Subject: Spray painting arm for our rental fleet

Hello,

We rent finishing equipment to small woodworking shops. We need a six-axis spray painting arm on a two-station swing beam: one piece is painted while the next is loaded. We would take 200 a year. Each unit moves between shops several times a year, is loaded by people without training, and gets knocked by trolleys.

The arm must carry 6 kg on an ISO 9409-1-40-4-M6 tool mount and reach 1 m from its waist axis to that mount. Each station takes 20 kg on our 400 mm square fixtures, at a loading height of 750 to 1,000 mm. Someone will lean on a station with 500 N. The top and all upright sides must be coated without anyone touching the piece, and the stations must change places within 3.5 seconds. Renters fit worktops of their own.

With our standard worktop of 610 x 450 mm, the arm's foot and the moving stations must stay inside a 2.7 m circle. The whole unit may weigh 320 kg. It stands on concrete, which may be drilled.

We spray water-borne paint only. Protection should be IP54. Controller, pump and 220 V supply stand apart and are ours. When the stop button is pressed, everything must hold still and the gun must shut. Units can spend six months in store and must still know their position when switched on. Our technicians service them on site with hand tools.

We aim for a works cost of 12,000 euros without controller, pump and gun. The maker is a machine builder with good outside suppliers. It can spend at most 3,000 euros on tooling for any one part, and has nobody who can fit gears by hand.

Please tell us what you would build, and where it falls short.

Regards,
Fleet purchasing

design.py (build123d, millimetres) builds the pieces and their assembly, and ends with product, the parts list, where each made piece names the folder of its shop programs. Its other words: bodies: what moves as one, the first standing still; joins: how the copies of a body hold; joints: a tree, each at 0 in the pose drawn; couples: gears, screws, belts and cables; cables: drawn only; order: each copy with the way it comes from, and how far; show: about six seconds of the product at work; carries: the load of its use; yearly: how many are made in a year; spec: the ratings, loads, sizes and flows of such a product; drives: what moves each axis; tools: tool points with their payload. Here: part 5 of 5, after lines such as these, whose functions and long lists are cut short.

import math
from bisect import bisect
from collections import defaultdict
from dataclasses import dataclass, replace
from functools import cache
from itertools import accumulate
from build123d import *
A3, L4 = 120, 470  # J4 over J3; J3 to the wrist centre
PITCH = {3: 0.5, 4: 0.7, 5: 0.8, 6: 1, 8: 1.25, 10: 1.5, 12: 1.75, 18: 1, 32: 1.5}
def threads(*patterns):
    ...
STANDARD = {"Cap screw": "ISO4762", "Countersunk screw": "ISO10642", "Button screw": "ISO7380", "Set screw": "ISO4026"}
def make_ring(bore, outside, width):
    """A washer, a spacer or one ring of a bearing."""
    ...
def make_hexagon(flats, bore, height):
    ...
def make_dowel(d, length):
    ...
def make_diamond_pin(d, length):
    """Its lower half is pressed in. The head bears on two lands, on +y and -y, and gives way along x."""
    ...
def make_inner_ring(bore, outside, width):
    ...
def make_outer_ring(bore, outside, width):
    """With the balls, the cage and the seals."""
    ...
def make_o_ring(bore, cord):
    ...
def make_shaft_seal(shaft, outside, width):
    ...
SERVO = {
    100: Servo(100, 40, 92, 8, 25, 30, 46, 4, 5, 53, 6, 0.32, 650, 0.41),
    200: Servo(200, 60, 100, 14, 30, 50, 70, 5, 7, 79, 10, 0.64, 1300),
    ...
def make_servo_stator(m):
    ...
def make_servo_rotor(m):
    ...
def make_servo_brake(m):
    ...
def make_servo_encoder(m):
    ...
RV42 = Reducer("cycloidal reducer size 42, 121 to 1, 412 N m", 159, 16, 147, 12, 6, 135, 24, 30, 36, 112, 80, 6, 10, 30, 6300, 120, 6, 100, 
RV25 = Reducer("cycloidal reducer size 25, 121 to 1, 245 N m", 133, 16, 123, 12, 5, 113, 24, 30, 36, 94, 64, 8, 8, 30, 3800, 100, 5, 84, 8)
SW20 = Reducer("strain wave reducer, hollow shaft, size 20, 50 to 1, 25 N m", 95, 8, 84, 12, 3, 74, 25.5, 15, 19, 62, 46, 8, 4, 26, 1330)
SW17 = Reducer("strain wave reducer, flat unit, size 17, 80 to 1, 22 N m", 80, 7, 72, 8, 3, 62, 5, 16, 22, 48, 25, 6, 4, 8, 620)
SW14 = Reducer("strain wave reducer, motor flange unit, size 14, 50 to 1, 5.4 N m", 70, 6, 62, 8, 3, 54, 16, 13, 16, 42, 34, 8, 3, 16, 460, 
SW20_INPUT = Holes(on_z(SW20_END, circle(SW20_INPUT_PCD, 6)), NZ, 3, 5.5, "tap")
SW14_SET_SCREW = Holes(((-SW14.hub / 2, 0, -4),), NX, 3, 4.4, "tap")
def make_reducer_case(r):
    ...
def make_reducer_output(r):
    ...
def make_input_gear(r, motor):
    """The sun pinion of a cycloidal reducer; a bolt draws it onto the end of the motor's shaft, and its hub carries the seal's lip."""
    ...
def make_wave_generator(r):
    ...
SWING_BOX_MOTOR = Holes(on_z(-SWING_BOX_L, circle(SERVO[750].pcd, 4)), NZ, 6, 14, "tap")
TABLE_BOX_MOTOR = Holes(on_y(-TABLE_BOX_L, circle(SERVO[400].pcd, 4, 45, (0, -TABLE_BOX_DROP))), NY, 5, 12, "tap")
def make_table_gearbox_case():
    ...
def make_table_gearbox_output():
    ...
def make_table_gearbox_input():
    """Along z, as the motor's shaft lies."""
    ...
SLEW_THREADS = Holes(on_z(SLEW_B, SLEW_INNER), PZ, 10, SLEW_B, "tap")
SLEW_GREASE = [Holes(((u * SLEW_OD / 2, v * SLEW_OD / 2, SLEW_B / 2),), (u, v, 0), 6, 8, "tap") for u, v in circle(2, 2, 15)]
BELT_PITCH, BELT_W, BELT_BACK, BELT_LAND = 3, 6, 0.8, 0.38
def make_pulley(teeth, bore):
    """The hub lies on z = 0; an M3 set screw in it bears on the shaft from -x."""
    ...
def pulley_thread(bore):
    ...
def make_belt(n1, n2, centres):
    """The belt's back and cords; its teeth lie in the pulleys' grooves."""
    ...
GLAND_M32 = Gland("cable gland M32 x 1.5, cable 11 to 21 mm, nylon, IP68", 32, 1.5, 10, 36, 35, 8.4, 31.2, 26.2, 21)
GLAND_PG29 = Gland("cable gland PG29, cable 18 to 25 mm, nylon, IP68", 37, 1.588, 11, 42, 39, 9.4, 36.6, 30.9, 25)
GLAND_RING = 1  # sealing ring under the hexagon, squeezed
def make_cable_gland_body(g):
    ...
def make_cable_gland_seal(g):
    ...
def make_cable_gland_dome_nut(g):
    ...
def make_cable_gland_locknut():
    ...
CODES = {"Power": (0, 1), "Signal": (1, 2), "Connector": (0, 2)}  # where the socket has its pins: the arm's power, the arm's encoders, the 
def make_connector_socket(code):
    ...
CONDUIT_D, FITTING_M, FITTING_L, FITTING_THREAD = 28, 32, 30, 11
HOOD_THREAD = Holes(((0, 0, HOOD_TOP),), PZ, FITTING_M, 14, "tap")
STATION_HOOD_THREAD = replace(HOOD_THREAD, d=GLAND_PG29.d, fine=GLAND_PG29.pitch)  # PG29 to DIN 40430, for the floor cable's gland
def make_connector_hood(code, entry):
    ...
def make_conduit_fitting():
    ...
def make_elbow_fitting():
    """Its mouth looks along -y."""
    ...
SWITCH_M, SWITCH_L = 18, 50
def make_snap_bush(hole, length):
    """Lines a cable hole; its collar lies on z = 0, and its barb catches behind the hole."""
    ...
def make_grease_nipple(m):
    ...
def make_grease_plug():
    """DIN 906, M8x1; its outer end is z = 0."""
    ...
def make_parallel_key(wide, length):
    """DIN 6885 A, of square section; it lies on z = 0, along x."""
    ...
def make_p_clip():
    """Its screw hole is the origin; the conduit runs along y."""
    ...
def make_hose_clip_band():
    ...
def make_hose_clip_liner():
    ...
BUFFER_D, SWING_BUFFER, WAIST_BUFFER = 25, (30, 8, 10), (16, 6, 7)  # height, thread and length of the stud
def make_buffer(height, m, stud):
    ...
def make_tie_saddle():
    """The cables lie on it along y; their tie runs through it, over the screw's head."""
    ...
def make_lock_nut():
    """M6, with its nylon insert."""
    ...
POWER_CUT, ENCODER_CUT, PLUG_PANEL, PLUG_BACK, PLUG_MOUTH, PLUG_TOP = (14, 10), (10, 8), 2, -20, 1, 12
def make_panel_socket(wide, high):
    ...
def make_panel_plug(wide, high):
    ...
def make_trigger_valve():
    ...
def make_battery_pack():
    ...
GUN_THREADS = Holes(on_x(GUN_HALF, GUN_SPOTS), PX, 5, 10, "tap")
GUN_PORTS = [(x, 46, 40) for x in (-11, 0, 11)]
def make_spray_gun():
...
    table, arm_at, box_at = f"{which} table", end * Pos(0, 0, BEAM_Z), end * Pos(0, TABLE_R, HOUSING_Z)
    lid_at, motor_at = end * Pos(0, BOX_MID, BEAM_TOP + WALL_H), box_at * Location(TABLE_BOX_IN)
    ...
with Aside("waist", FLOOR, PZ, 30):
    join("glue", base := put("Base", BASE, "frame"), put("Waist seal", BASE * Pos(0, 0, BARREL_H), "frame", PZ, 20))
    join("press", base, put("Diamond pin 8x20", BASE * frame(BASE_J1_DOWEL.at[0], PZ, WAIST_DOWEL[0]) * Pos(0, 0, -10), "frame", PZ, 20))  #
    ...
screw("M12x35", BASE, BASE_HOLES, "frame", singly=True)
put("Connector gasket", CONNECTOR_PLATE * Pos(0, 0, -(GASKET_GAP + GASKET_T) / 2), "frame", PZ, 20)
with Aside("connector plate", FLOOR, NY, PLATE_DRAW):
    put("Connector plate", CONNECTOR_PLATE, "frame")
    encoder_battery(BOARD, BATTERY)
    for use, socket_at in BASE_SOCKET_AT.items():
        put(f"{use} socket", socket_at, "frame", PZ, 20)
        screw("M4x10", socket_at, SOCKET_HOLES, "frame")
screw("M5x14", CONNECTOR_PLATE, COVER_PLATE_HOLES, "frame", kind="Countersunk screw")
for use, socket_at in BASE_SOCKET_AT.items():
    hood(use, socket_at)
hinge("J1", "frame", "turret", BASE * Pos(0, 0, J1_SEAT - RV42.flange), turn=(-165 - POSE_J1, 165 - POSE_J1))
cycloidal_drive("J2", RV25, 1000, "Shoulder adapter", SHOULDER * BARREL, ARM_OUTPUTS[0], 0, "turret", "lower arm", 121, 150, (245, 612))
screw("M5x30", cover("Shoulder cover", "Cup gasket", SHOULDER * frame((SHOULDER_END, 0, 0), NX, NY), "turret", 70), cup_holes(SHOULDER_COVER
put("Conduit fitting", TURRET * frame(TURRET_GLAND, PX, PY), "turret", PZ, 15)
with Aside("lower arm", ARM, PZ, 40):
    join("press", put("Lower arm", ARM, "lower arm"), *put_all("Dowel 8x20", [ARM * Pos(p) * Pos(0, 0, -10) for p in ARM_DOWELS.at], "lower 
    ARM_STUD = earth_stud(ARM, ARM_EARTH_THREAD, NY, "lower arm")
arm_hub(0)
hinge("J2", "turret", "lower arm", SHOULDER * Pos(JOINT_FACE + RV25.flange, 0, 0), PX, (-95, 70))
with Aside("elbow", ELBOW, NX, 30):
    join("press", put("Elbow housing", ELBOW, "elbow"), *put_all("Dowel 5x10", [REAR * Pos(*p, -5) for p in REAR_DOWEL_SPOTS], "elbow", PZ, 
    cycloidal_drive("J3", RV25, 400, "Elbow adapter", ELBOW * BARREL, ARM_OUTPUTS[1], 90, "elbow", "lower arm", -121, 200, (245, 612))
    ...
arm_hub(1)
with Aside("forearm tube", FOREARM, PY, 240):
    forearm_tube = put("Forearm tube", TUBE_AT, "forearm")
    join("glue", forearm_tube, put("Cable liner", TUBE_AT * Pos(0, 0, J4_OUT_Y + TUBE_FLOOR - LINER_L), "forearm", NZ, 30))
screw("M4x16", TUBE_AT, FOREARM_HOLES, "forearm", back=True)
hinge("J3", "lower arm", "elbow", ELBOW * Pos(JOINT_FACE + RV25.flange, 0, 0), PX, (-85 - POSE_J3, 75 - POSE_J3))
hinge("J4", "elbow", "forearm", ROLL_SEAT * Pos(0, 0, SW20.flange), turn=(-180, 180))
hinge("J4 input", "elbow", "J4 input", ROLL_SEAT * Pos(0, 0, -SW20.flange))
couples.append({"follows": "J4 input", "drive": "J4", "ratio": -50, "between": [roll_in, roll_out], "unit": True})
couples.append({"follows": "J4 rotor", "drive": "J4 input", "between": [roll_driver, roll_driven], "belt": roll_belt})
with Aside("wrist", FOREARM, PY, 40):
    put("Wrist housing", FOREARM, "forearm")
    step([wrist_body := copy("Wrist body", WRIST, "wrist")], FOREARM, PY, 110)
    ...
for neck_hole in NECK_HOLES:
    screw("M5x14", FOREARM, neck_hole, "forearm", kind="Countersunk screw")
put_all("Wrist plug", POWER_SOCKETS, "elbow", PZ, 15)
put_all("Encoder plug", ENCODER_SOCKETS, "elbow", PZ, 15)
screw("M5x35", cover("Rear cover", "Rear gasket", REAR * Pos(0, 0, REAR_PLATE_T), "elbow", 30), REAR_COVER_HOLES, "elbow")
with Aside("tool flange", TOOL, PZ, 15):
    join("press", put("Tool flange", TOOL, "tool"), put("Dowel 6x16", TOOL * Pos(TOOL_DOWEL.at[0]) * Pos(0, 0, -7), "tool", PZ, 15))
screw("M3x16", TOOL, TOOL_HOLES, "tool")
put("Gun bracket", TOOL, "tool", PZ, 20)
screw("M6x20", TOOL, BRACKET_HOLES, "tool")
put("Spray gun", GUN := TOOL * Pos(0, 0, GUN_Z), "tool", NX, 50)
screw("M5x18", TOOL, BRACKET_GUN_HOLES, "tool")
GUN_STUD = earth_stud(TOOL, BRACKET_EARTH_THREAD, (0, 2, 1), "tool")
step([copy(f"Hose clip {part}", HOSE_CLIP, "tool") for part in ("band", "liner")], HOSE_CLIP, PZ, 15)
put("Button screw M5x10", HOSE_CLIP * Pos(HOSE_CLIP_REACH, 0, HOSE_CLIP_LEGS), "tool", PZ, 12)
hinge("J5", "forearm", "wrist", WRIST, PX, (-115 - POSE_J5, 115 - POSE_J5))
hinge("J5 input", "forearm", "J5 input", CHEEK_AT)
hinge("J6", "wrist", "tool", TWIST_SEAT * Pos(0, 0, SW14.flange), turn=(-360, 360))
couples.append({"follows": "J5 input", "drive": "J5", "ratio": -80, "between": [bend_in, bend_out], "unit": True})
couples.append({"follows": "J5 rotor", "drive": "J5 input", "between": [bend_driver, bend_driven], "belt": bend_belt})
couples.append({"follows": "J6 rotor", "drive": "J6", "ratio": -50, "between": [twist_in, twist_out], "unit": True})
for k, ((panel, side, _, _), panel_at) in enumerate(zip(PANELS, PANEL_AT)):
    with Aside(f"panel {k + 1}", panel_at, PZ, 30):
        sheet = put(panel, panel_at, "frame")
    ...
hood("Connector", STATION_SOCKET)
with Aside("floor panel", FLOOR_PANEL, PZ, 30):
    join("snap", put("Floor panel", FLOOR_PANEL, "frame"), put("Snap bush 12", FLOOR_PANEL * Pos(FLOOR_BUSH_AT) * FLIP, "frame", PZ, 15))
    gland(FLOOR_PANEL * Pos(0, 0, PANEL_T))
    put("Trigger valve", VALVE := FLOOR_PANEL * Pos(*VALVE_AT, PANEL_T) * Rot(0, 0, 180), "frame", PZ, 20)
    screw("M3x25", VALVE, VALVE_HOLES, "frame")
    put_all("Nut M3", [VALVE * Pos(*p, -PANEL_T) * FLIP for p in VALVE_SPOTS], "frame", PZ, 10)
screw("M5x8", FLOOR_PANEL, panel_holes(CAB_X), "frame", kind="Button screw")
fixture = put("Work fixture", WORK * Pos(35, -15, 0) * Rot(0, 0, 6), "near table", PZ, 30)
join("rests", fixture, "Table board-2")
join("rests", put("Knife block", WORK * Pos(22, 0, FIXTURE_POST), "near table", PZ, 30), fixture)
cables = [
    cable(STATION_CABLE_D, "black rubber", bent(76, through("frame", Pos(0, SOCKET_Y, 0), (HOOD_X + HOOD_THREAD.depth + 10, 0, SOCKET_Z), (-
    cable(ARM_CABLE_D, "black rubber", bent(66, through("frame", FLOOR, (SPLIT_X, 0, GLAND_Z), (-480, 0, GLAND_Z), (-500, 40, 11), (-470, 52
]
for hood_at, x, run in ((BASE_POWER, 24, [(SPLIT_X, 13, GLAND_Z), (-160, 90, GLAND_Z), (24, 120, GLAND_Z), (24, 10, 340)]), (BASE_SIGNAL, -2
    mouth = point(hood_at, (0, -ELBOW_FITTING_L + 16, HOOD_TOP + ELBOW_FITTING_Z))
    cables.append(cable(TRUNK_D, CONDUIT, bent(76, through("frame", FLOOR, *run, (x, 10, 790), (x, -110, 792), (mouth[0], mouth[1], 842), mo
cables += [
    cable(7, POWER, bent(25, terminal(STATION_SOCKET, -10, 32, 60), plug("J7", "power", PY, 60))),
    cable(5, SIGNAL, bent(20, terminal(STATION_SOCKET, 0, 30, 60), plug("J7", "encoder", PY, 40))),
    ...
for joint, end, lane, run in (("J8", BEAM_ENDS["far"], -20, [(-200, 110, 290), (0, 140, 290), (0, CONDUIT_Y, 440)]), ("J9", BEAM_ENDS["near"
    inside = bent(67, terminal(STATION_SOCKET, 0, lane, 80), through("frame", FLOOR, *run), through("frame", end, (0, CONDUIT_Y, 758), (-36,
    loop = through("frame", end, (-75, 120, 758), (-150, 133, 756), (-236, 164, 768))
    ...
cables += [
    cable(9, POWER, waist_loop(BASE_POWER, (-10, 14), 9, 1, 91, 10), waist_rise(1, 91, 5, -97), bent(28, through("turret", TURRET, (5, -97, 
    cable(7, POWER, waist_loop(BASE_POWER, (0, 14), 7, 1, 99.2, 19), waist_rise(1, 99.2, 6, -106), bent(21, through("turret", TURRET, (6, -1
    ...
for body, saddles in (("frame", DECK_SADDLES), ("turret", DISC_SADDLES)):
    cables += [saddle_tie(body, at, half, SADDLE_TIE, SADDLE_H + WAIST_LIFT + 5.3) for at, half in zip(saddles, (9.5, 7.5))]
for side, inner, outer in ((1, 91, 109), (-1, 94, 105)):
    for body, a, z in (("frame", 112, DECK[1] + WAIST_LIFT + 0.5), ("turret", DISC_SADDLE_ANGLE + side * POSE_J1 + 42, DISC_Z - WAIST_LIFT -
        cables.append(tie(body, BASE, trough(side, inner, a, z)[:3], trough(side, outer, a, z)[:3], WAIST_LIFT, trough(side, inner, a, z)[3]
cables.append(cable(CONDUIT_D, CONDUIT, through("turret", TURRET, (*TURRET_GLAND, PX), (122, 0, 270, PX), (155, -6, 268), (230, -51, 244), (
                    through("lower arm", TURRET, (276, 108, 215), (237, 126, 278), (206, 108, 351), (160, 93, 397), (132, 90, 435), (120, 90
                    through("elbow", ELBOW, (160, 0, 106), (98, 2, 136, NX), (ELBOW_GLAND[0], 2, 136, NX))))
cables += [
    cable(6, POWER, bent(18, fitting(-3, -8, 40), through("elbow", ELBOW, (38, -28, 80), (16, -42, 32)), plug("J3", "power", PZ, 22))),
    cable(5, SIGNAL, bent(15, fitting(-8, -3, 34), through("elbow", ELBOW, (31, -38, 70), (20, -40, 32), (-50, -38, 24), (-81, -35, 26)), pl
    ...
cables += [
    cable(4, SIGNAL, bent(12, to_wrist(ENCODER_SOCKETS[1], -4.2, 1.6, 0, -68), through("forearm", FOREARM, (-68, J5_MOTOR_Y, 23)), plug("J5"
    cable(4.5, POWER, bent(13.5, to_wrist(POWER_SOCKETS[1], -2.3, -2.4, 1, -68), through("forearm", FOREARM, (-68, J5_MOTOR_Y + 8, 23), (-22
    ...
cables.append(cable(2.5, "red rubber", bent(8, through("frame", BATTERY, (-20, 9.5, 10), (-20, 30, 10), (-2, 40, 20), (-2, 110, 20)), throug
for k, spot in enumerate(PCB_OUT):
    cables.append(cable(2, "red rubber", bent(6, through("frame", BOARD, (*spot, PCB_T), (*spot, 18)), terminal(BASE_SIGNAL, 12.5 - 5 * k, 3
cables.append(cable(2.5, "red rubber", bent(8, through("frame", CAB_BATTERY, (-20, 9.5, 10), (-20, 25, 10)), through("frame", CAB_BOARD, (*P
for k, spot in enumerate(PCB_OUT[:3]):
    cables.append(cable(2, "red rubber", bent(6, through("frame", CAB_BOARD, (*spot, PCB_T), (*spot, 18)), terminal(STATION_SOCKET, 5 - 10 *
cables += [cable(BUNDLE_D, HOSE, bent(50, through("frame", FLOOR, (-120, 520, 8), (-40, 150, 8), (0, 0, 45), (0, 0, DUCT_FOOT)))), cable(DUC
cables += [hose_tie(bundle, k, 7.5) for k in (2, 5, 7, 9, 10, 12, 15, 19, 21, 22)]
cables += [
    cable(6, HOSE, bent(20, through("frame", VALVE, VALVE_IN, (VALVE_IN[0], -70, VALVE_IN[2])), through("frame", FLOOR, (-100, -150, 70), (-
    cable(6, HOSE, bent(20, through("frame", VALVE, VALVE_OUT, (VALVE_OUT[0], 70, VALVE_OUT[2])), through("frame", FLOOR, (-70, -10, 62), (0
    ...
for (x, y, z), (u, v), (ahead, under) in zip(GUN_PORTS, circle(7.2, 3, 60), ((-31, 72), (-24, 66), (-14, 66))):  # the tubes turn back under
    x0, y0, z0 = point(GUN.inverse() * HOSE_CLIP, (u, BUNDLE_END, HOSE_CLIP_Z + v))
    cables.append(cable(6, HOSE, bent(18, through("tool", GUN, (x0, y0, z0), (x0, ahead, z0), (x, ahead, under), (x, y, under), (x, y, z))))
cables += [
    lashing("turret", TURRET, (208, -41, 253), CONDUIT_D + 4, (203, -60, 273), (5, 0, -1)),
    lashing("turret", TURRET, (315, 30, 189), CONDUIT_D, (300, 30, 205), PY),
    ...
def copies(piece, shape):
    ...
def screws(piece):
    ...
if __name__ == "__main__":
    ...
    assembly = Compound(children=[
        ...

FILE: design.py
        *copies("P-clip", make_p_clip()),  # P-clip
        *screws("Button screw M6x12"),  # Button screw M6x12
        *copies("Housing lid", make_housing_lid()),  # Housing lid
        *copies("Housing wall", make_housing_wall()),  # Housing wall
        *copies("Spindle housing", make_spindle_housing()),  # Spindle housing
        *copies("Spindle bearing inner ring", make_inner_ring(*SPINDLE_BEARING)),  # Spindle bearing inner ring
        *copies("Spindle bearing outer ring", make_outer_ring(*SPINDLE_BEARING)),  # Spindle bearing outer ring
        *copies("Spindle spacer", make_spindle_spacer()),  # Spindle spacer
        *copies("Spindle seal", make_shaft_seal(*SPINDLE_SEAL)),  # Spindle seal
        *copies("Table spindle", make_table_spindle()),  # Table spindle
        *copies("Spindle nut", make_ring(25, 38, SPINDLE_NUT_H)),  # Spindle nut
        *screws("Cap screw M5x20"),  # Cap screw M5x20
        *copies("Table gearbox case", make_table_gearbox_case()),  # Table gearbox case
        *copies("Table gearbox output", make_table_gearbox_output()),  # Table gearbox output
        *copies("Table gearbox input", make_table_gearbox_input()),  # Table gearbox input
        *copies("Servo 400 W stator", make_servo_stator(SERVO[400])),  # Servo 400 W stator
        *copies("Servo 400 W rotor", make_servo_rotor(SERVO[400])),  # Servo 400 W rotor
        *copies("Servo 400 W brake", make_servo_brake(SERVO[400])),  # Servo 400 W brake
        *copies("Servo 400 W encoder", make_servo_encoder(SERVO[400])),  # Servo 400 W encoder
        *screws("Cap screw M5x16"),  # Cap screw M5x16
        *screws("Cap screw M5x30"),  # Cap screw M5x30
        *copies("End cover", make_end_cover()),  # End cover
        *screws("Button screw M4x10"),  # Button screw M4x10
        *copies("Cable cover", make_cable_cover()),  # Cable cover
        *copies("Table cross", make_table_cross()),  # Table cross
        *screws("Countersunk screw M8x25"),  # Countersunk screw M8x25
        *copies("Table board", make_table_board()),  # Table board
        *screws("Button screw M6x35"),  # Button screw M6x35
        *copies("Washer M6", make_ring(6.4, 12, 1.6)),  # Washer M6
        *copies("Lock nut M6", make_lock_nut()),  # Lock nut M6
        *copies("Base", make_base()),  # Base
        *copies("Waist seal", make_waist_seal()),  # Waist seal
        *copies("Diamond pin 8x20", make_diamond_pin(8, 20)),  # Diamond pin 8x20
        *screws("Cap screw M5x10"),  # Cap screw M5x10
        *screws("Cap screw M8x10"),  # Cap screw M8x10
        *copies("Tie saddle", make_tie_saddle()),  # Tie saddle
        *copies("Waist grease nipple", make_grease_nipple(8)),  # Waist grease nipple
        *copies("Grease plug", make_grease_plug()),  # Grease plug
        *copies("Turret disc", make_turret_disc()),  # Turret disc
        *copies("Snap bush 32", make_snap_bush(DISC_CABLE_HOLE.d, DISC_CABLE_HOLE.depth)),  # Snap bush 32
        *copies("Reducer 42 case", make_reducer_case(RV42)),  # Reducer 42 case
        *copies("Reducer 42 output", make_reducer_output(RV42)),  # Reducer 42 output
        *copies("Reducer 42 input gear 19", make_input_gear(RV42, SERVO[750])),  # Reducer 42 input gear 19
        *copies("Waist adapter", make_waist_adapter()),  # Waist adapter
        *copies("Input seal", make_shaft_seal(*INPUT_SEAL)),  # Input seal
        *copies("O-ring 96x2", make_o_ring(96.8, 2)),  # O-ring 96x2
        *screws("Cap screw M6x14"),  # Cap screw M6x14
        *screws("Cap screw M6x40"),  # Cap screw M6x40
        *screws("Cap screw M6x30"),  # Cap screw M6x30
        *copies("Turret", make_turret()),  # Turret
        *screws("Cap screw M8x30"),  # Cap screw M8x30
        *copies("Stop lug", make_stop_lug()),  # Stop lug
        *screws("Cap screw M8x20"),  # Cap screw M8x20
        *screws("Cap screw M4x25"),  # Cap screw M4x25
        *screws("Cap screw M10x35"),  # Cap screw M10x35
        *copies("Stop post", make_stop_post()),  # Stop post
        *screws("Cap screw M10x45"),  # Cap screw M10x45
        *copies("Waist buffer", make_buffer(*WAIST_BUFFER)),  # Waist buffer
        *screws("Cap screw M12x35"),  # Cap screw M12x35
        *copies("Connector gasket", make_connector_gasket()),  # Connector gasket
        *copies("Connector plate", make_connector_plate()),  # Connector plate
        *copies("Board spacer", make_ring(3.2, 6, PCB_LIFT)),  # Board spacer
        *copies("Battery board", make_battery_board()),  # Battery board
        *screws("Cap screw M3x12"),  # Cap screw M3x12
        *copies("Battery pack", make_battery_pack()),  # Battery pack
        *screws("Cap screw M3x6"),  # Cap screw M3x6
        *copies("Signal socket", make_connector_socket(CODES["Signal"])),  # Signal socket
        *copies("Power socket", make_connector_socket(CODES["Power"])),  # Power socket
        *screws("Cap screw M4x10"),  # Cap screw M4x10
        *screws("Countersunk screw M5x14"),  # Countersunk screw M5x14

        *copies("Signal hood", make_connector_hood(CODES["Signal"], HOOD_THREAD)),  # Signal hood
        *copies("Power hood", make_connector_hood(CODES["Power"], HOOD_THREAD)),  # Power hood
        *copies("Elbow fitting", make_elbow_fitting()),  # Elbow fitting
        *copies("Reducer 25 case", make_reducer_case(RV25)),  # Reducer 25 case
        *copies("Reducer 25 output", make_reducer_output(RV25)),  # Reducer 25 output
        *copies("Reducer 25 input gear 19", make_input_gear(RV25, SERVO[750])),  # Reducer 25 input gear 19
        *copies("Shoulder adapter", make_shoulder_adapter()),  # Shoulder adapter
        *copies("O-ring 80x2", make_o_ring(80.8, 2)),  # O-ring 80x2
        *copies("Servo 1000 W stator", make_servo_stator(SERVO[1000])),  # Servo 1000 W stator
        *copies("Servo 1000 W rotor", make_servo_rotor(SERVO[1000])),  # Servo 1000 W rotor
        *copies("Servo 1000 W brake", make_servo_brake(SERVO[1000])),  # Servo 1000 W brake
        *copies("Servo 1000 W encoder", make_servo_encoder(SERVO[1000])),  # Servo 1000 W encoder
        *copies("Cup gasket", make_cup_gasket()),  # Cup gasket
        *copies("Shoulder cover", make_shoulder_cover()),  # Shoulder cover
        *copies("Conduit fitting", make_conduit_fitting()),  # Conduit fitting
        *copies("Lower arm", make_lower_arm()),  # Lower arm
        *copies("Pressure ring", make_pressure_ring()),  # Pressure ring
        *copies("Elbow housing", make_elbow_housing()),  # Elbow housing
        *copies("Reducer 25 input gear 14", make_input_gear(RV25, SERVO[400])),  # Reducer 25 input gear 14
        *copies("Elbow adapter", make_elbow_adapter()),  # Elbow adapter
        *screws("Cap screw M5x45"),  # Cap screw M5x45
        *screws("Cap screw M5x14"),  # Cap screw M5x14
        *copies("Elbow cover", make_elbow_cover()),  # Elbow cover
        *copies("Reducer 20 case", make_reducer_case(SW20)),  # Reducer 20 case
        *copies("Reducer 20 output", make_reducer_output(SW20)),  # Reducer 20 output
        *copies("Reducer 20 input", make_wave_generator(SW20)),  # Reducer 20 input
        *copies("Roll shaft", make_roll_shaft()),  # Roll shaft
        *screws("Cap screw M3x10"),  # Cap screw M3x10
        *screws("Cap screw M3x16"),  # Cap screw M3x16
        *copies("Roll motor plate", make_roll_motor_plate()),  # Roll motor plate
        *copies("Roll bearing inner ring", make_inner_ring(*J4_BEARING)),  # Roll bearing inner ring
        *copies("Roll bearing outer ring", make_outer_ring(*J4_BEARING)),  # Roll bearing outer ring
        *copies("Servo 200 W stator", make_servo_stator(SERVO[200])),  # Servo 200 W stator
        *copies("Servo 200 W rotor", make_servo_rotor(SERVO[200])),  # Servo 200 W rotor
        *copies("Servo 200 W brake", make_servo_brake(SERVO[200])),  # Servo 200 W brake
        *copies("Servo 200 W encoder", make_servo_encoder(SERVO[200])),  # Servo 200 W encoder
        *copies("Roll motor slide", make_roll_motor_slide()),  # Roll motor slide
        *screws("Cap screw M5x12"),  # Cap screw M5x12
        *copies("Pulley 30", make_pulley(J4_TEETH[0], 14)),  # Pulley 30
        *screws("Set screw M3x5"),  # Set screw M3x5
        *copies("Washer M5", make_ring(5.3, 10, 1)),  # Washer M5
        *copies("Wrist socket", make_panel_socket(*POWER_CUT)),  # Wrist socket
        *copies("Encoder socket", make_panel_socket(*ENCODER_CUT)),  # Encoder socket
        *copies("Shaft guard", make_shaft_guard()),  # Shaft guard
        *copies("Roll key", make_parallel_key(ROLL_KEY_W, ROLL_KEY_L)),  # Roll key
        *copies("Pulley 45", make_pulley(J4_TEETH[1], ROLL_D)),  # Pulley 45
        *copies("Roll belt", make_belt(*J4_TEETH, J4_CENTRES)),  # Roll belt
        *copies("Liner bridge", make_liner_bridge()),  # Liner bridge
        *copies("Wrist plug", make_panel_plug(*POWER_CUT)),  # Wrist plug
        *copies("Encoder plug", make_panel_plug(*ENCODER_CUT)),  # Encoder plug
        *copies("Rear gasket", make_rear_gasket()),  # Rear gasket
        *copies("Rear cover", make_rear_cover()),  # Rear cover
        *screws("Cap screw M5x35"),  # Cap screw M5x35
        *copies("Grease nipple", make_grease_nipple(6)),  # Grease nipple
        *copies("Forearm tube", make_forearm_tube()),  # Forearm tube
        *copies("Cable liner", make_cable_liner()),  # Cable liner
        *screws("Cap screw M4x16"),  # Cap screw M4x16
        *copies("Wrist housing", make_wrist_housing()),  # Wrist housing
        *copies("Wrist body", make_wrist_body()),  # Wrist body
        *copies("Reducer 17 case", make_reducer_case(SW17)),  # Reducer 17 case
        *copies("Reducer 17 output", make_reducer_output(SW17)),  # Reducer 17 output
        *copies("Reducer 17 input", make_wave_generator(SW17)),  # Reducer 17 input
        *screws("Cap screw M4x12"),  # Cap screw M4x12
        *copies("Wrist pivot", make_wrist_pivot()),  # Wrist pivot
        *copies("Pivot bearing inner ring", make_inner_ring(*PIVOT_BEARING)),  # Pivot bearing inner ring
        *copies("Pivot bearing outer ring", make_outer_ring(*PIVOT_BEARING)),  # Pivot bearing outer ring
        *copies("Cable guide", make_cable_guide()),  # Cable guide
        *screws("Set screw M4x16"),  # Set screw M4x16
        *copies("Coil tray", make_coil_tray()),  # Coil tray
        *copies("Reducer 14 case", make_reducer_case(SW14)),  # Reducer 14 case
        *copies("Reducer 14 output", make_reducer_output(SW14)),  # Reducer 14 output
        *copies("Reducer 14 input", make_wave_generator(SW14)),  # Reducer 14 input
        *screws("Set screw M3x4"),  # Set screw M3x4
        *copies("Servo 100 W stator", make_servo_stator(SERVO[100])),  # Servo 100 W stator
        *copies("Servo 100 W rotor", make_servo_rotor(SERVO[100])),  # Servo 100 W rotor
        *copies("Servo 100 W brake", make_servo_brake(SERVO[100])),  # Servo 100 W brake
        *copies("Servo 100 W encoder", make_servo_encoder(SERVO[100])),  # Servo 100 W encoder
        *copies("Bend motor plate", make_bend_motor_plate()),  # Bend motor plate
        *copies("Pulley 24", make_pulley(J5_TEETH[0], 8)),  # Pulley 24
        *copies("Bend belt", make_belt(*J5_TEETH, L4 - J5_MOTOR_Y)),  # Bend belt
        *copies("Wrist gasket", make_wrist_gasket()),  # Wrist gasket
        *copies("Wrist cover", make_wrist_cover()),  # Wrist cover
        *copies("Tool flange", make_tool_flange()),  # Tool flange
        *copies("Dowel 6x16", make_dowel(6, 16)),  # Dowel 6x16
        *copies("Gun bracket", make_gun_bracket()),  # Gun bracket
        *copies("Spray gun", make_spray_gun()),  # Spray gun
        *screws("Cap screw M5x18"),  # Cap screw M5x18
        *copies("Hose clip band", make_hose_clip_band()),  # Hose clip band
        *copies("Hose clip liner", make_hose_clip_liner()),  # Hose clip liner
        *copies("Long panel", make_long_panel()),  # Long panel
        *copies("Panel pull", make_panel_pull()),  # Panel pull
        *screws("Button screw M5x8"),  # Button screw M5x8
        *copies("Side panel", make_side_panel()),  # Side panel
        *copies("Connector panel", make_connector_panel()),  # Connector panel
        *copies("Connector socket", make_connector_socket(CODES["Connector"])),  # Connector socket
        *copies("Connector hood", make_connector_hood(CODES["Connector"], STATION_HOOD_THREAD)),  # Connector hood
        *copies("Hood gland body", make_cable_gland_body(GLAND_PG29)),  # Hood gland body
        *copies("Hood gland seal", make_cable_gland_seal(GLAND_PG29)),  # Hood gland seal
        *copies("Hood gland dome nut", make_cable_gland_dome_nut(GLAND_PG29)),  # Hood gland dome nut
        *copies("Nut M4", make_hexagon(7, 4, 3.2)),  # Nut M4
        *copies("Cable gland body", make_cable_gland_body(GLAND_M32)),  # Cable gland body
        *copies("Cable gland seal", make_cable_gland_seal(GLAND_M32)),  # Cable gland seal
        *copies("Cable gland dome nut", make_cable_gland_dome_nut(GLAND_M32)),  # Cable gland dome nut
        *copies("Cable gland locknut", make_cable_gland_locknut()),  # Cable gland locknut
        *copies("Floor panel", make_floor_panel()),  # Floor panel
        *copies("Snap bush 12", make_snap_bush(FLOOR_BUSH_D, PANEL_T)),  # Snap bush 12
        *copies("Trigger valve", make_trigger_valve()),  # Trigger valve
        *screws("Cap screw M3x25"),  # Cap screw M3x25
        *copies("Nut M3", make_hexagon(5.5, 3, 2.4)),  # Nut M3
        *copies("Work fixture", make_work_fixture()),  # Work fixture
        *copies("Knife block", make_knife_block()),  # Knife block
    ])

# ================================================================ pieces
BLUE, WHITE, BLACK = "#1747b0 paint", "white paint", "black paint"
STEEL, ALLOY, CAST = "mild steel S235", "aluminium 6061-T6", "aluminium A356"
MADE = {
    (STEEL, BLACK): ["Foot", "Leg", "Long rail", "Short rail", "Panel strip", "Top plate", "Guard ring", "Long panel", "Side panel", "Connector panel", "Floor panel", "Stop block", "Conduit bar", "Guard post"],
    (STEEL, WHITE): ["Pedestal flange", "Pedestal tube", "Robot plate", "Cable hanger", "Beam arm", "Housing wall", "Housing lid", "End cover", "Cable cover", "Table cross"],
    (STEEL, "blackened steel"): ["Bearing seat", "Gear carrier", "Spindle spacer", "Stop dog", "Pressure ring", "Cable liner"],
    ("steel C45", BLUE): ["Stop lug", "Stop post"],
    ("steel C45", "blackened steel"): ["Ring gear", "Pinion", "Roll shaft", "Wrist pivot", "Tool flange", "Table spindle"],
    ("PA12", "white plastic"): ["Liner bridge", "Shaft guard", "Cable guide", "Coil tray"],
    ("cast iron", BLUE): ["Base"],
    (CAST, BLUE): ["Turret disc", "Turret", "Shoulder cover", "Lower arm", "Elbow housing", "Elbow cover", "Rear cover", "Wrist housing", "Wrist cover", "Wrist body"],
    (ALLOY, BLUE): ["Connector plate", "Roll motor plate", "Forearm tube"],
    (ALLOY, WHITE): ["Spindle housing"],
    (ALLOY, "aluminium"): ["Waist adapter", "Shoulder adapter", "Elbow adapter", "Roll motor slide", "Bend motor plate", "Gun bracket"],
    ("rubber NBR", "black rubber"): ["Connector gasket", "Cup gasket", "Rear gasket", "Wrist gasket"],
    ("felt", "grey felt"): ["Waist seal"],
    ("plywood", "maple"): ["Table board"],
    ("FR4", "green plastic"): ["Battery board"],
}
pieces = {name: {"folder": name.lower().replace(" ", "_"), "material": material, "finish": finish} for (material, finish), names in MADE.items() for name in names}
pieces["Table spindle"]["threads"] = [{"male": True, "d": 25, "pitch": 1.5, "from": [0, 0, SPINDLE_FOOT], "to": [0, 0, LOW_BEARING + 1]}]


def bought(piece, name, material, finish, grams, holes=(), **more):
    pieces[piece] = {"bought": name, "material": material, "finish": finish, "grams": round(grams, 1)} | ({"threads": threads(*holes)} if holes else {}) | more


def male(d, length, fine=0):
    return [{"male": True, "d": d, "pitch": fine or PITCH[d], "from": [0, 0, 0], "to": [0, 0, -length]}]


for piece in places:
    if " screw M" in piece:
        kind, size = piece.rsplit(" ", 1)
        pieces[piece] = {"bought": f"{STANDARD[kind]} {size}", "finish": "blackened steel"}
for piece, name in (("Washer M6", "ISO7089 M6"), ("Washer M5", "ISO7089 M5"), ("Lock nut M6", "ISO7040 M6"), ("Nut M4", "ISO4032 M4"), ("Nut M3", "ISO4032 M3"), ("Dowel 5x10", "ISO2338 5x10"),
                    ("Dowel 8x20", "ISO2338 8x20"), ("Dowel 6x16", "ISO2338 6x16"),
                    ("O-ring 96x2", "ORING 96x2"), ("O-ring 80x2", "ORING 80x2"), ("Roll bearing inner ring", "BEARING 6805"), ("Roll bearing outer ring", "BEARING 6805"),
                    ("Pivot bearing inner ring", "BEARING 6805"), ("Pivot bearing outer ring", "BEARING 6805")):
    pieces[piece] = {"bought": name}
for watts, m in SERVO.items():
    name = f"AC servo motor 220 V {watts} W, {m.frame} frame, {m.torque} N m, with 24 V brake and 17 bit absolute encoder"
    for part, material, finish, share in (("stator", "steel", "black paint", 0.55), ("rotor", "steel", "bright steel", 0.2), ("brake", "steel", "grey steel", 0.18), ("encoder", "PBT", "dark red plastic", 0.07)):
        bought(f"Servo {watts} W {part}", name, material, finish, share * m.grams, m.shaft_threads * (part == "rotor"))
for size, r, inputs, out_share, in_share in (("42", RV42, ["input gear 19"], 0.51, 0.04), ("25", RV25, ["input gear 19", "input gear 14"], 0.5, 0.06), ("20", SW20, ["input"], 0.21, 0.06),
                                             ("17", SW17, ["input"], 0.39, 0.025), ("14", SW14, ["input"], 0.22, 0.055)):
    bought(f"Reducer {size} case", r.name, "alloy steel", BLUE if r in (RV25, SW14) else "grey steel", (1 - out_share - in_share) * r.grams, [r.back_holes] if r.back_pcd else ())
    bought(f"Reducer {size} output", r.name, "bearing steel", "bright steel", out_share * r.grams, [r.out_holes])
    for part in inputs:
        bought(f"Reducer {size} {part}", r.name, "alloy steel", "bright steel", in_share * r.grams, {SW20: [SW20_INPUT], SW14: [SW14_SET_SCREW]}.get(r, ()))
for box, name, grams, holes in (("Swing", "planetary gearbox 90, 40 to 1, 110 N m", 4200, SWING_BOX_MOTOR), ("Table", "right-angle planetary gearbox 60, 30 to 1, 40 N m", 1900, TABLE_BOX_MOTOR)):
    bought(f"{box} gearbox case", name, "steel", "grey steel", 0.76 * grams, [holes])
    bought(f"{box} gearbox output", name, "alloy steel", "bright steel", 0.195 * grams)
    bought(f"{box} gearbox input", name, "alloy steel", "bright steel", 0.045 * grams)
bought("Slewing outer ring", "bolted crossed roller bearing 160 x 295 x 35, static 173 kN", "bearing steel", "ground steel", 6546, SLEW_GREASE)
bought("Slewing inner ring", "bolted crossed roller bearing 160 x 295 x 35, static 173 kN", "bearing steel", "ground steel", 4854, [SLEW_THREADS])
bought("Spindle bearing inner ring", "angular contact ball bearing 7005, 25 x 47 x 12", "bearing steel", "ground steel", 25)
bought("Spindle bearing outer ring", "angular contact ball bearing 7005, 25 x 47 x 12", "bearing steel", "ground steel", 55)
bought("Spindle nut", "bearing lock nut KM5, M25x1.5", "steel", "blackened steel", 25, threads=[{"male": False, "d": 25, "pitch": 1.5, "from": [0, 0, 0], "to": [0, 0, SPINDLE_NUT_H]}])
bought("Spindle seal", "rotary shaft seal 70 x 90 x 10, type A, fkm", "rubber FKM", "black rubber", 45)
bought("Input seal", "rotary shaft seal 30 x 47 x 7, type A, fkm", "rubber FKM", "black rubber", 16)
for teeth, bore, grams in ((24, 8, 12), (30, 14, 17), (45, ROLL_D, 32)):
    bought(f"Pulley {teeth}", f"timing pulley 3M, {teeth} teeth, 6 mm belt, bore {bore}", "aluminium 6061", "aluminium", grams, [pulley_thread(bore)])
for belt, teeth in (("Roll belt", J4_BELT), ("Bend belt", J5_BELT)):
    bought(belt, f"timing belt round-tooth 3 mm, 6 wide, endless, {teeth * BELT_PITCH} long, {teeth} teeth", "rubber", "black rubber", 0.04 * teeth, flexible=True)
for use, insert, entry in (("Power", "40 poles, 500 V 16 A", HOOD_THREAD), ("Signal", "72 poles, 250 V 10 A", HOOD_THREAD), ("Connector", "72 poles, 250 V 10 A", STATION_HOOD_THREAD)):
    name = "heavy-duty connector 16B, {}, keyed by coding pins {} and {}".format(insert, *[k + 1 for k in CODES[use]])
    bought(f"{use} socket", name, "aluminium", "grey paint", 190)
    bought(f"{use} hood", name, "aluminium", "grey paint", 240, [entry])
bought("Conduit fitting", "conduit fitting M32x1.5 for 28 mm conduit", "PA6", "black plastic", 28, threads=male(FITTING_M, FITTING_THREAD))
bought("Elbow fitting", "conduit fitting, 90 degrees, M32x1.5 for 25 mm conduit", "PA6", "black plastic", 42, threads=male(FITTING_M, FITTING_THREAD))
bought("Home switch", "inductive proximity switch M18x1, 24 V, PNP, 5 mm range, 200 mA", "brass", "nickel", 55, threads=male(SWITCH_M, SWITCH_L))
bought("Switch nut", "flat nut M18x1", "brass", "nickel", 8, threads=[{"male": False, "d": SWITCH_M, "pitch": 1, "from": [0, 0, 0], "to": [0, 0, 4]}])
bought("Grease nipple", "grease nipple DIN 71412 A, M6x1", "steel", "zinc steel", 3, threads=male(6, 5.5))
bought("Waist grease nipple", "grease nipple DIN 71412 A, M8x1", "steel", "zinc steel", 4.4, threads=male(8, 5.5, 1))
bought("Grease plug", "taper screw plug DIN906 M8x1, steel, hexagon socket 4", "mild steel S235", "blackened steel", 2.5, threads=male(8, 8, 1))
bought("Diamond pin 8x20", "diamond locating pin 8 x 20, hardened, shank 8 m6, head 7.97 with two lands", "bearing steel", "ground steel", 6.5)
bought("Roll key", "parallel key DIN6885 A 4 x 4 x 10, steel C45", "steel C45", "bright steel", 1.15)
for hole, wall, grams in ((12, 2, 0.3), (32, 18, 3.2)):
    bought(f"Snap bush {hole}", f"snap-in cable bushing (grommet) for a {hole} mm hole, grip {wall} mm", "PA6", "black plastic", grams)
for piece, (height, m, length), grams in (("Swing buffer", SWING_BUFFER, 26), ("Waist buffer", WAIST_BUFFER, 15)):
    bought(piece, f"stop buffer {BUFFER_D} x {height}, polyurethane 90 Shore A, stud M{m}x{length}", "polyurethane", "black rubber", grams, threads=male(m, length))
bought("Tie saddle", "cable tie saddle 15 x 22 x 10, for an M5 screw", "PA6", "white plastic", 2.4)
bought("Trigger valve", "pneumatic solenoid valve 3/2, G1/8, 24 V DC 2.5 W, closed at rest, with 6 mm push-in fittings and silencer", "aluminium", "aluminium", 130)
bought("Earth lug", "tubular cable lug M5, 2.5 mm2", "copper", "tin", 1.5)
for piece, g, grams in (("Cable gland", GLAND_M32, (16.7, 5, 10.1)), ("Hood gland", GLAND_PG29, (24.5, 7.4, 14.8))):
    bought(f"{piece} body", g.name, "pa6", "black plastic", grams[0], threads=[{"male": True, "d": g.d, "pitch": g.pitch, "from": [0, 0, GLAND_RING], "to": [0, 0, GLAND_RING - g.thread]}])
    bought(f"{piece} seal", g.name, "rubber", "black rubber", grams[1])
    bought(f"{piece} dome nut", g.name, "pa6", "black plastic", grams[2])
bought("Cable gland locknut", GLAND_M32.name, "pa6", "black plastic", 5.5, threads=[{"male": False, "d": 32, "pitch": 1.5, "from": [0, 0, -2], "to": [0, 0, -9]}])
for part, grams in (("socket", 3), ("plug", 2.5)):
    bought(f"Wrist {part}", "latching power connector, keyed, 6 poles at 4.2 mm, 600 V 9 A, earth pin leading", "PA6", "white plastic", grams)
    bought(f"Encoder {part}", "latching screened signal connector, keyed, 6 poles, 30 V 0.5 A", "PBT", "nickel", grams)
bought("P-clip", "P-clip 22 mm, band 15 wide, M6", "steel", "zinc steel", 14)
bought("Hose clip band", "P-clip 14 mm, band 12 wide, rubber-lined steel, M5", "steel", "zinc steel", 6.3)
bought("Hose clip liner", "P-clip 14 mm, band 12 wide, rubber-lined steel, M5", "rubber", "black rubber", 1.5, flexible=True)
bought("Board spacer", "spacer sleeve 3.2 x 6 x 6", "PA6", "white plastic", 0.2)
bought("Battery pack", "encoder battery pack 3.6 V 2.7 Ah, primary cell ER14505 in a case with leads and a JST XH plug", "ABS", "dark grey plastic", 28)
bought("Panel pull", "snap-in recessed pull 24 x 70", "PA6", "black plastic", 9)
bought("Spray gun", "automatic air spray gun, 1.3 mm nozzle, air 3 bar", "aluminium", "chrome", 460, [GUN_THREADS])
bought("Work fixture", "customer's painting fixture with drip tray", "plywood", "#8d857b paint", 3500, prop=True)
bought("Knife block", "workpiece: beech knife block", "beech", "beech", 1700, prop=True)

product = {
    "name": "Six-axis spray painting arm on a two-station swing beam",
    "yearly": 200,
    "pieces": pieces,
    "bodies": dict(bodies),
    "joins": joins,
    # J1 and J7 have buffered stops just beyond their range; the ranges of J2 to J6 are kept by the controller alone.
    "joints": sorted(joints, key=lambda j: ("frame", "beam", "turret", "lower arm", "elbow", "forearm", "wrist").index(j["on"])),
    "couples": couples,
    "drives": sorted(drives, key=lambda d: d["joint"]),
    "tools": [{"on": "Tool flange-1", "at": point(TOOL), "payload_kg": 6}],

    # Electrics. The controller stands in a cabinet of its own and is left out. One floor cable ends at the station's socket (J7 to J9), the other at the base's two.
    #   320 V DC bus, rectified from 220 V mains behind a 25 A breaker: nine servo drivers. The controller's stop button opens the bus contactor and the 24 V rail of brakes and trigger valve.
    #   24 V 5 A, fused in the controller: nine spring brakes of 0.3 A, each on the brake output of its driver; home switch of J7, 0.2 A, on a PNP input;
    #   trigger valve, 0.1 A, on the program's gun output, by the station's socket and D4. Without current it vents the pilot tube, and the gun's spring shuts the paint off.
    #   5 V 2 A, drivers: nine absolute encoders of 0.15 A, on RS-485.
    #   3.6 V 0.5 mA, battery pack and fused board in the base: turn counters of J1 to J6. A like pack and board under the cabinet's top plate, at 0.25 mA: those of J7 to J9. The controller has no cell for them.
    #   axis    motor, rated / peak      driver  wire      motor and brake cable                            encoder cable
    #   J1      750 W, 4.2 / 12.6 A      15 A    0.75 mm2  pedestal conduit, base socket, waist loop, D7    signal conduit, waist loop, D5
    #   J2      1000 W, 5 / 15 A         20 A    0.75 mm2  pedestal conduit, base socket, waist loop, D7    signal conduit, waist loop, D5
    #   J3      400 W, 2.8 / 8.4 A       10 A    0.5 mm2   waist loop D9, arm conduit, D6                   waist loop D8, arm conduit, D5
    #   J4      200 W, 1.6 / 4.8 A       6 A     0.3 mm2   waist loop D9, arm conduit, D5                   waist loop D8, arm conduit, D5
    #   J5, J6  100 W, 1.1 / 3.3 A       6 A     0.2 mm2   as J4, then a 600 V plug and D4.5 through J4     as J4, then a screened plug and D4
    #   J7      750 W, 4.2 / 12.6 A      15 A    0.75 mm2  D7 in the cabinet                                D5 in the cabinet; home switch D4
    #   J8, J9  400 W, 2.8 / 8.4 A       10 A    0.5 mm2   beam conduit, D6                                 beam conduit, D5
    # The arm's power socket has 40 poles of 16 A; its signal socket and the station's have 72 of 10 A, and each phase of J7 takes two. Each of the three is coded, and takes only its own hood.
    # Cabinet and base each have an earth stud, wired to their socket's earth.
    # Turret, elbow, wrist housing and both arms of the beam have a stud too, wired to an earth core; lower arm and gun have one on the wire in the hose bundle.
    "cables": cables,
    "order": order,
    "carries": [{"on": [f"Table board-{k}"], "newtons": 200} for k in (1, 2)],
    "show": [
        {"move": {"J2": 12, "J3": 14}, "seconds": 0.6},
        {"move": {"J7": 180}, "seconds": 3},
        {"move": {"J1": 28, "J2": -14, "J3": -24, "J4": 25, "J5": 5, "J6": 30}, "seconds": 0.9},
        {"move": {"J1": -8, "J4": -25, "J6": -30, "J9": 360}, "seconds": 1.2},
        {"move": {"J1": 26, "J2": -20, "J3": -34, "J4": 20, "J5": 40, "J6": 20, "J9": 720, "J8": 90}, "seconds": 1.2},
        {"move": {"J1": 0, "J2": 0, "J3": 0, "J4": 0, "J5": 0, "J6": 0}, "seconds": 0.8},
    ],
    "spec": {
        "grams": 285000,  # estimate: an arm of 80 to 100 kg, and 195 kg for cabinet, pedestal and beam
        "volts": 220,
        "ip": 54,  # holds for the arm, the motors and the plugs; the cabinet and the end housings only keep fingers from what is live or turns
        "mates": [["Tool flange-1", "PCD 40"]],
        "flows": [{"of": "paint", "bar": 2, "in": point(GUN, (0, GUN_PORTS[1][1], GUN_PORTS[1][2] - 2)), "out": point(GUN, (0, -63, 0)), "bore": 1.3}],
    },
}
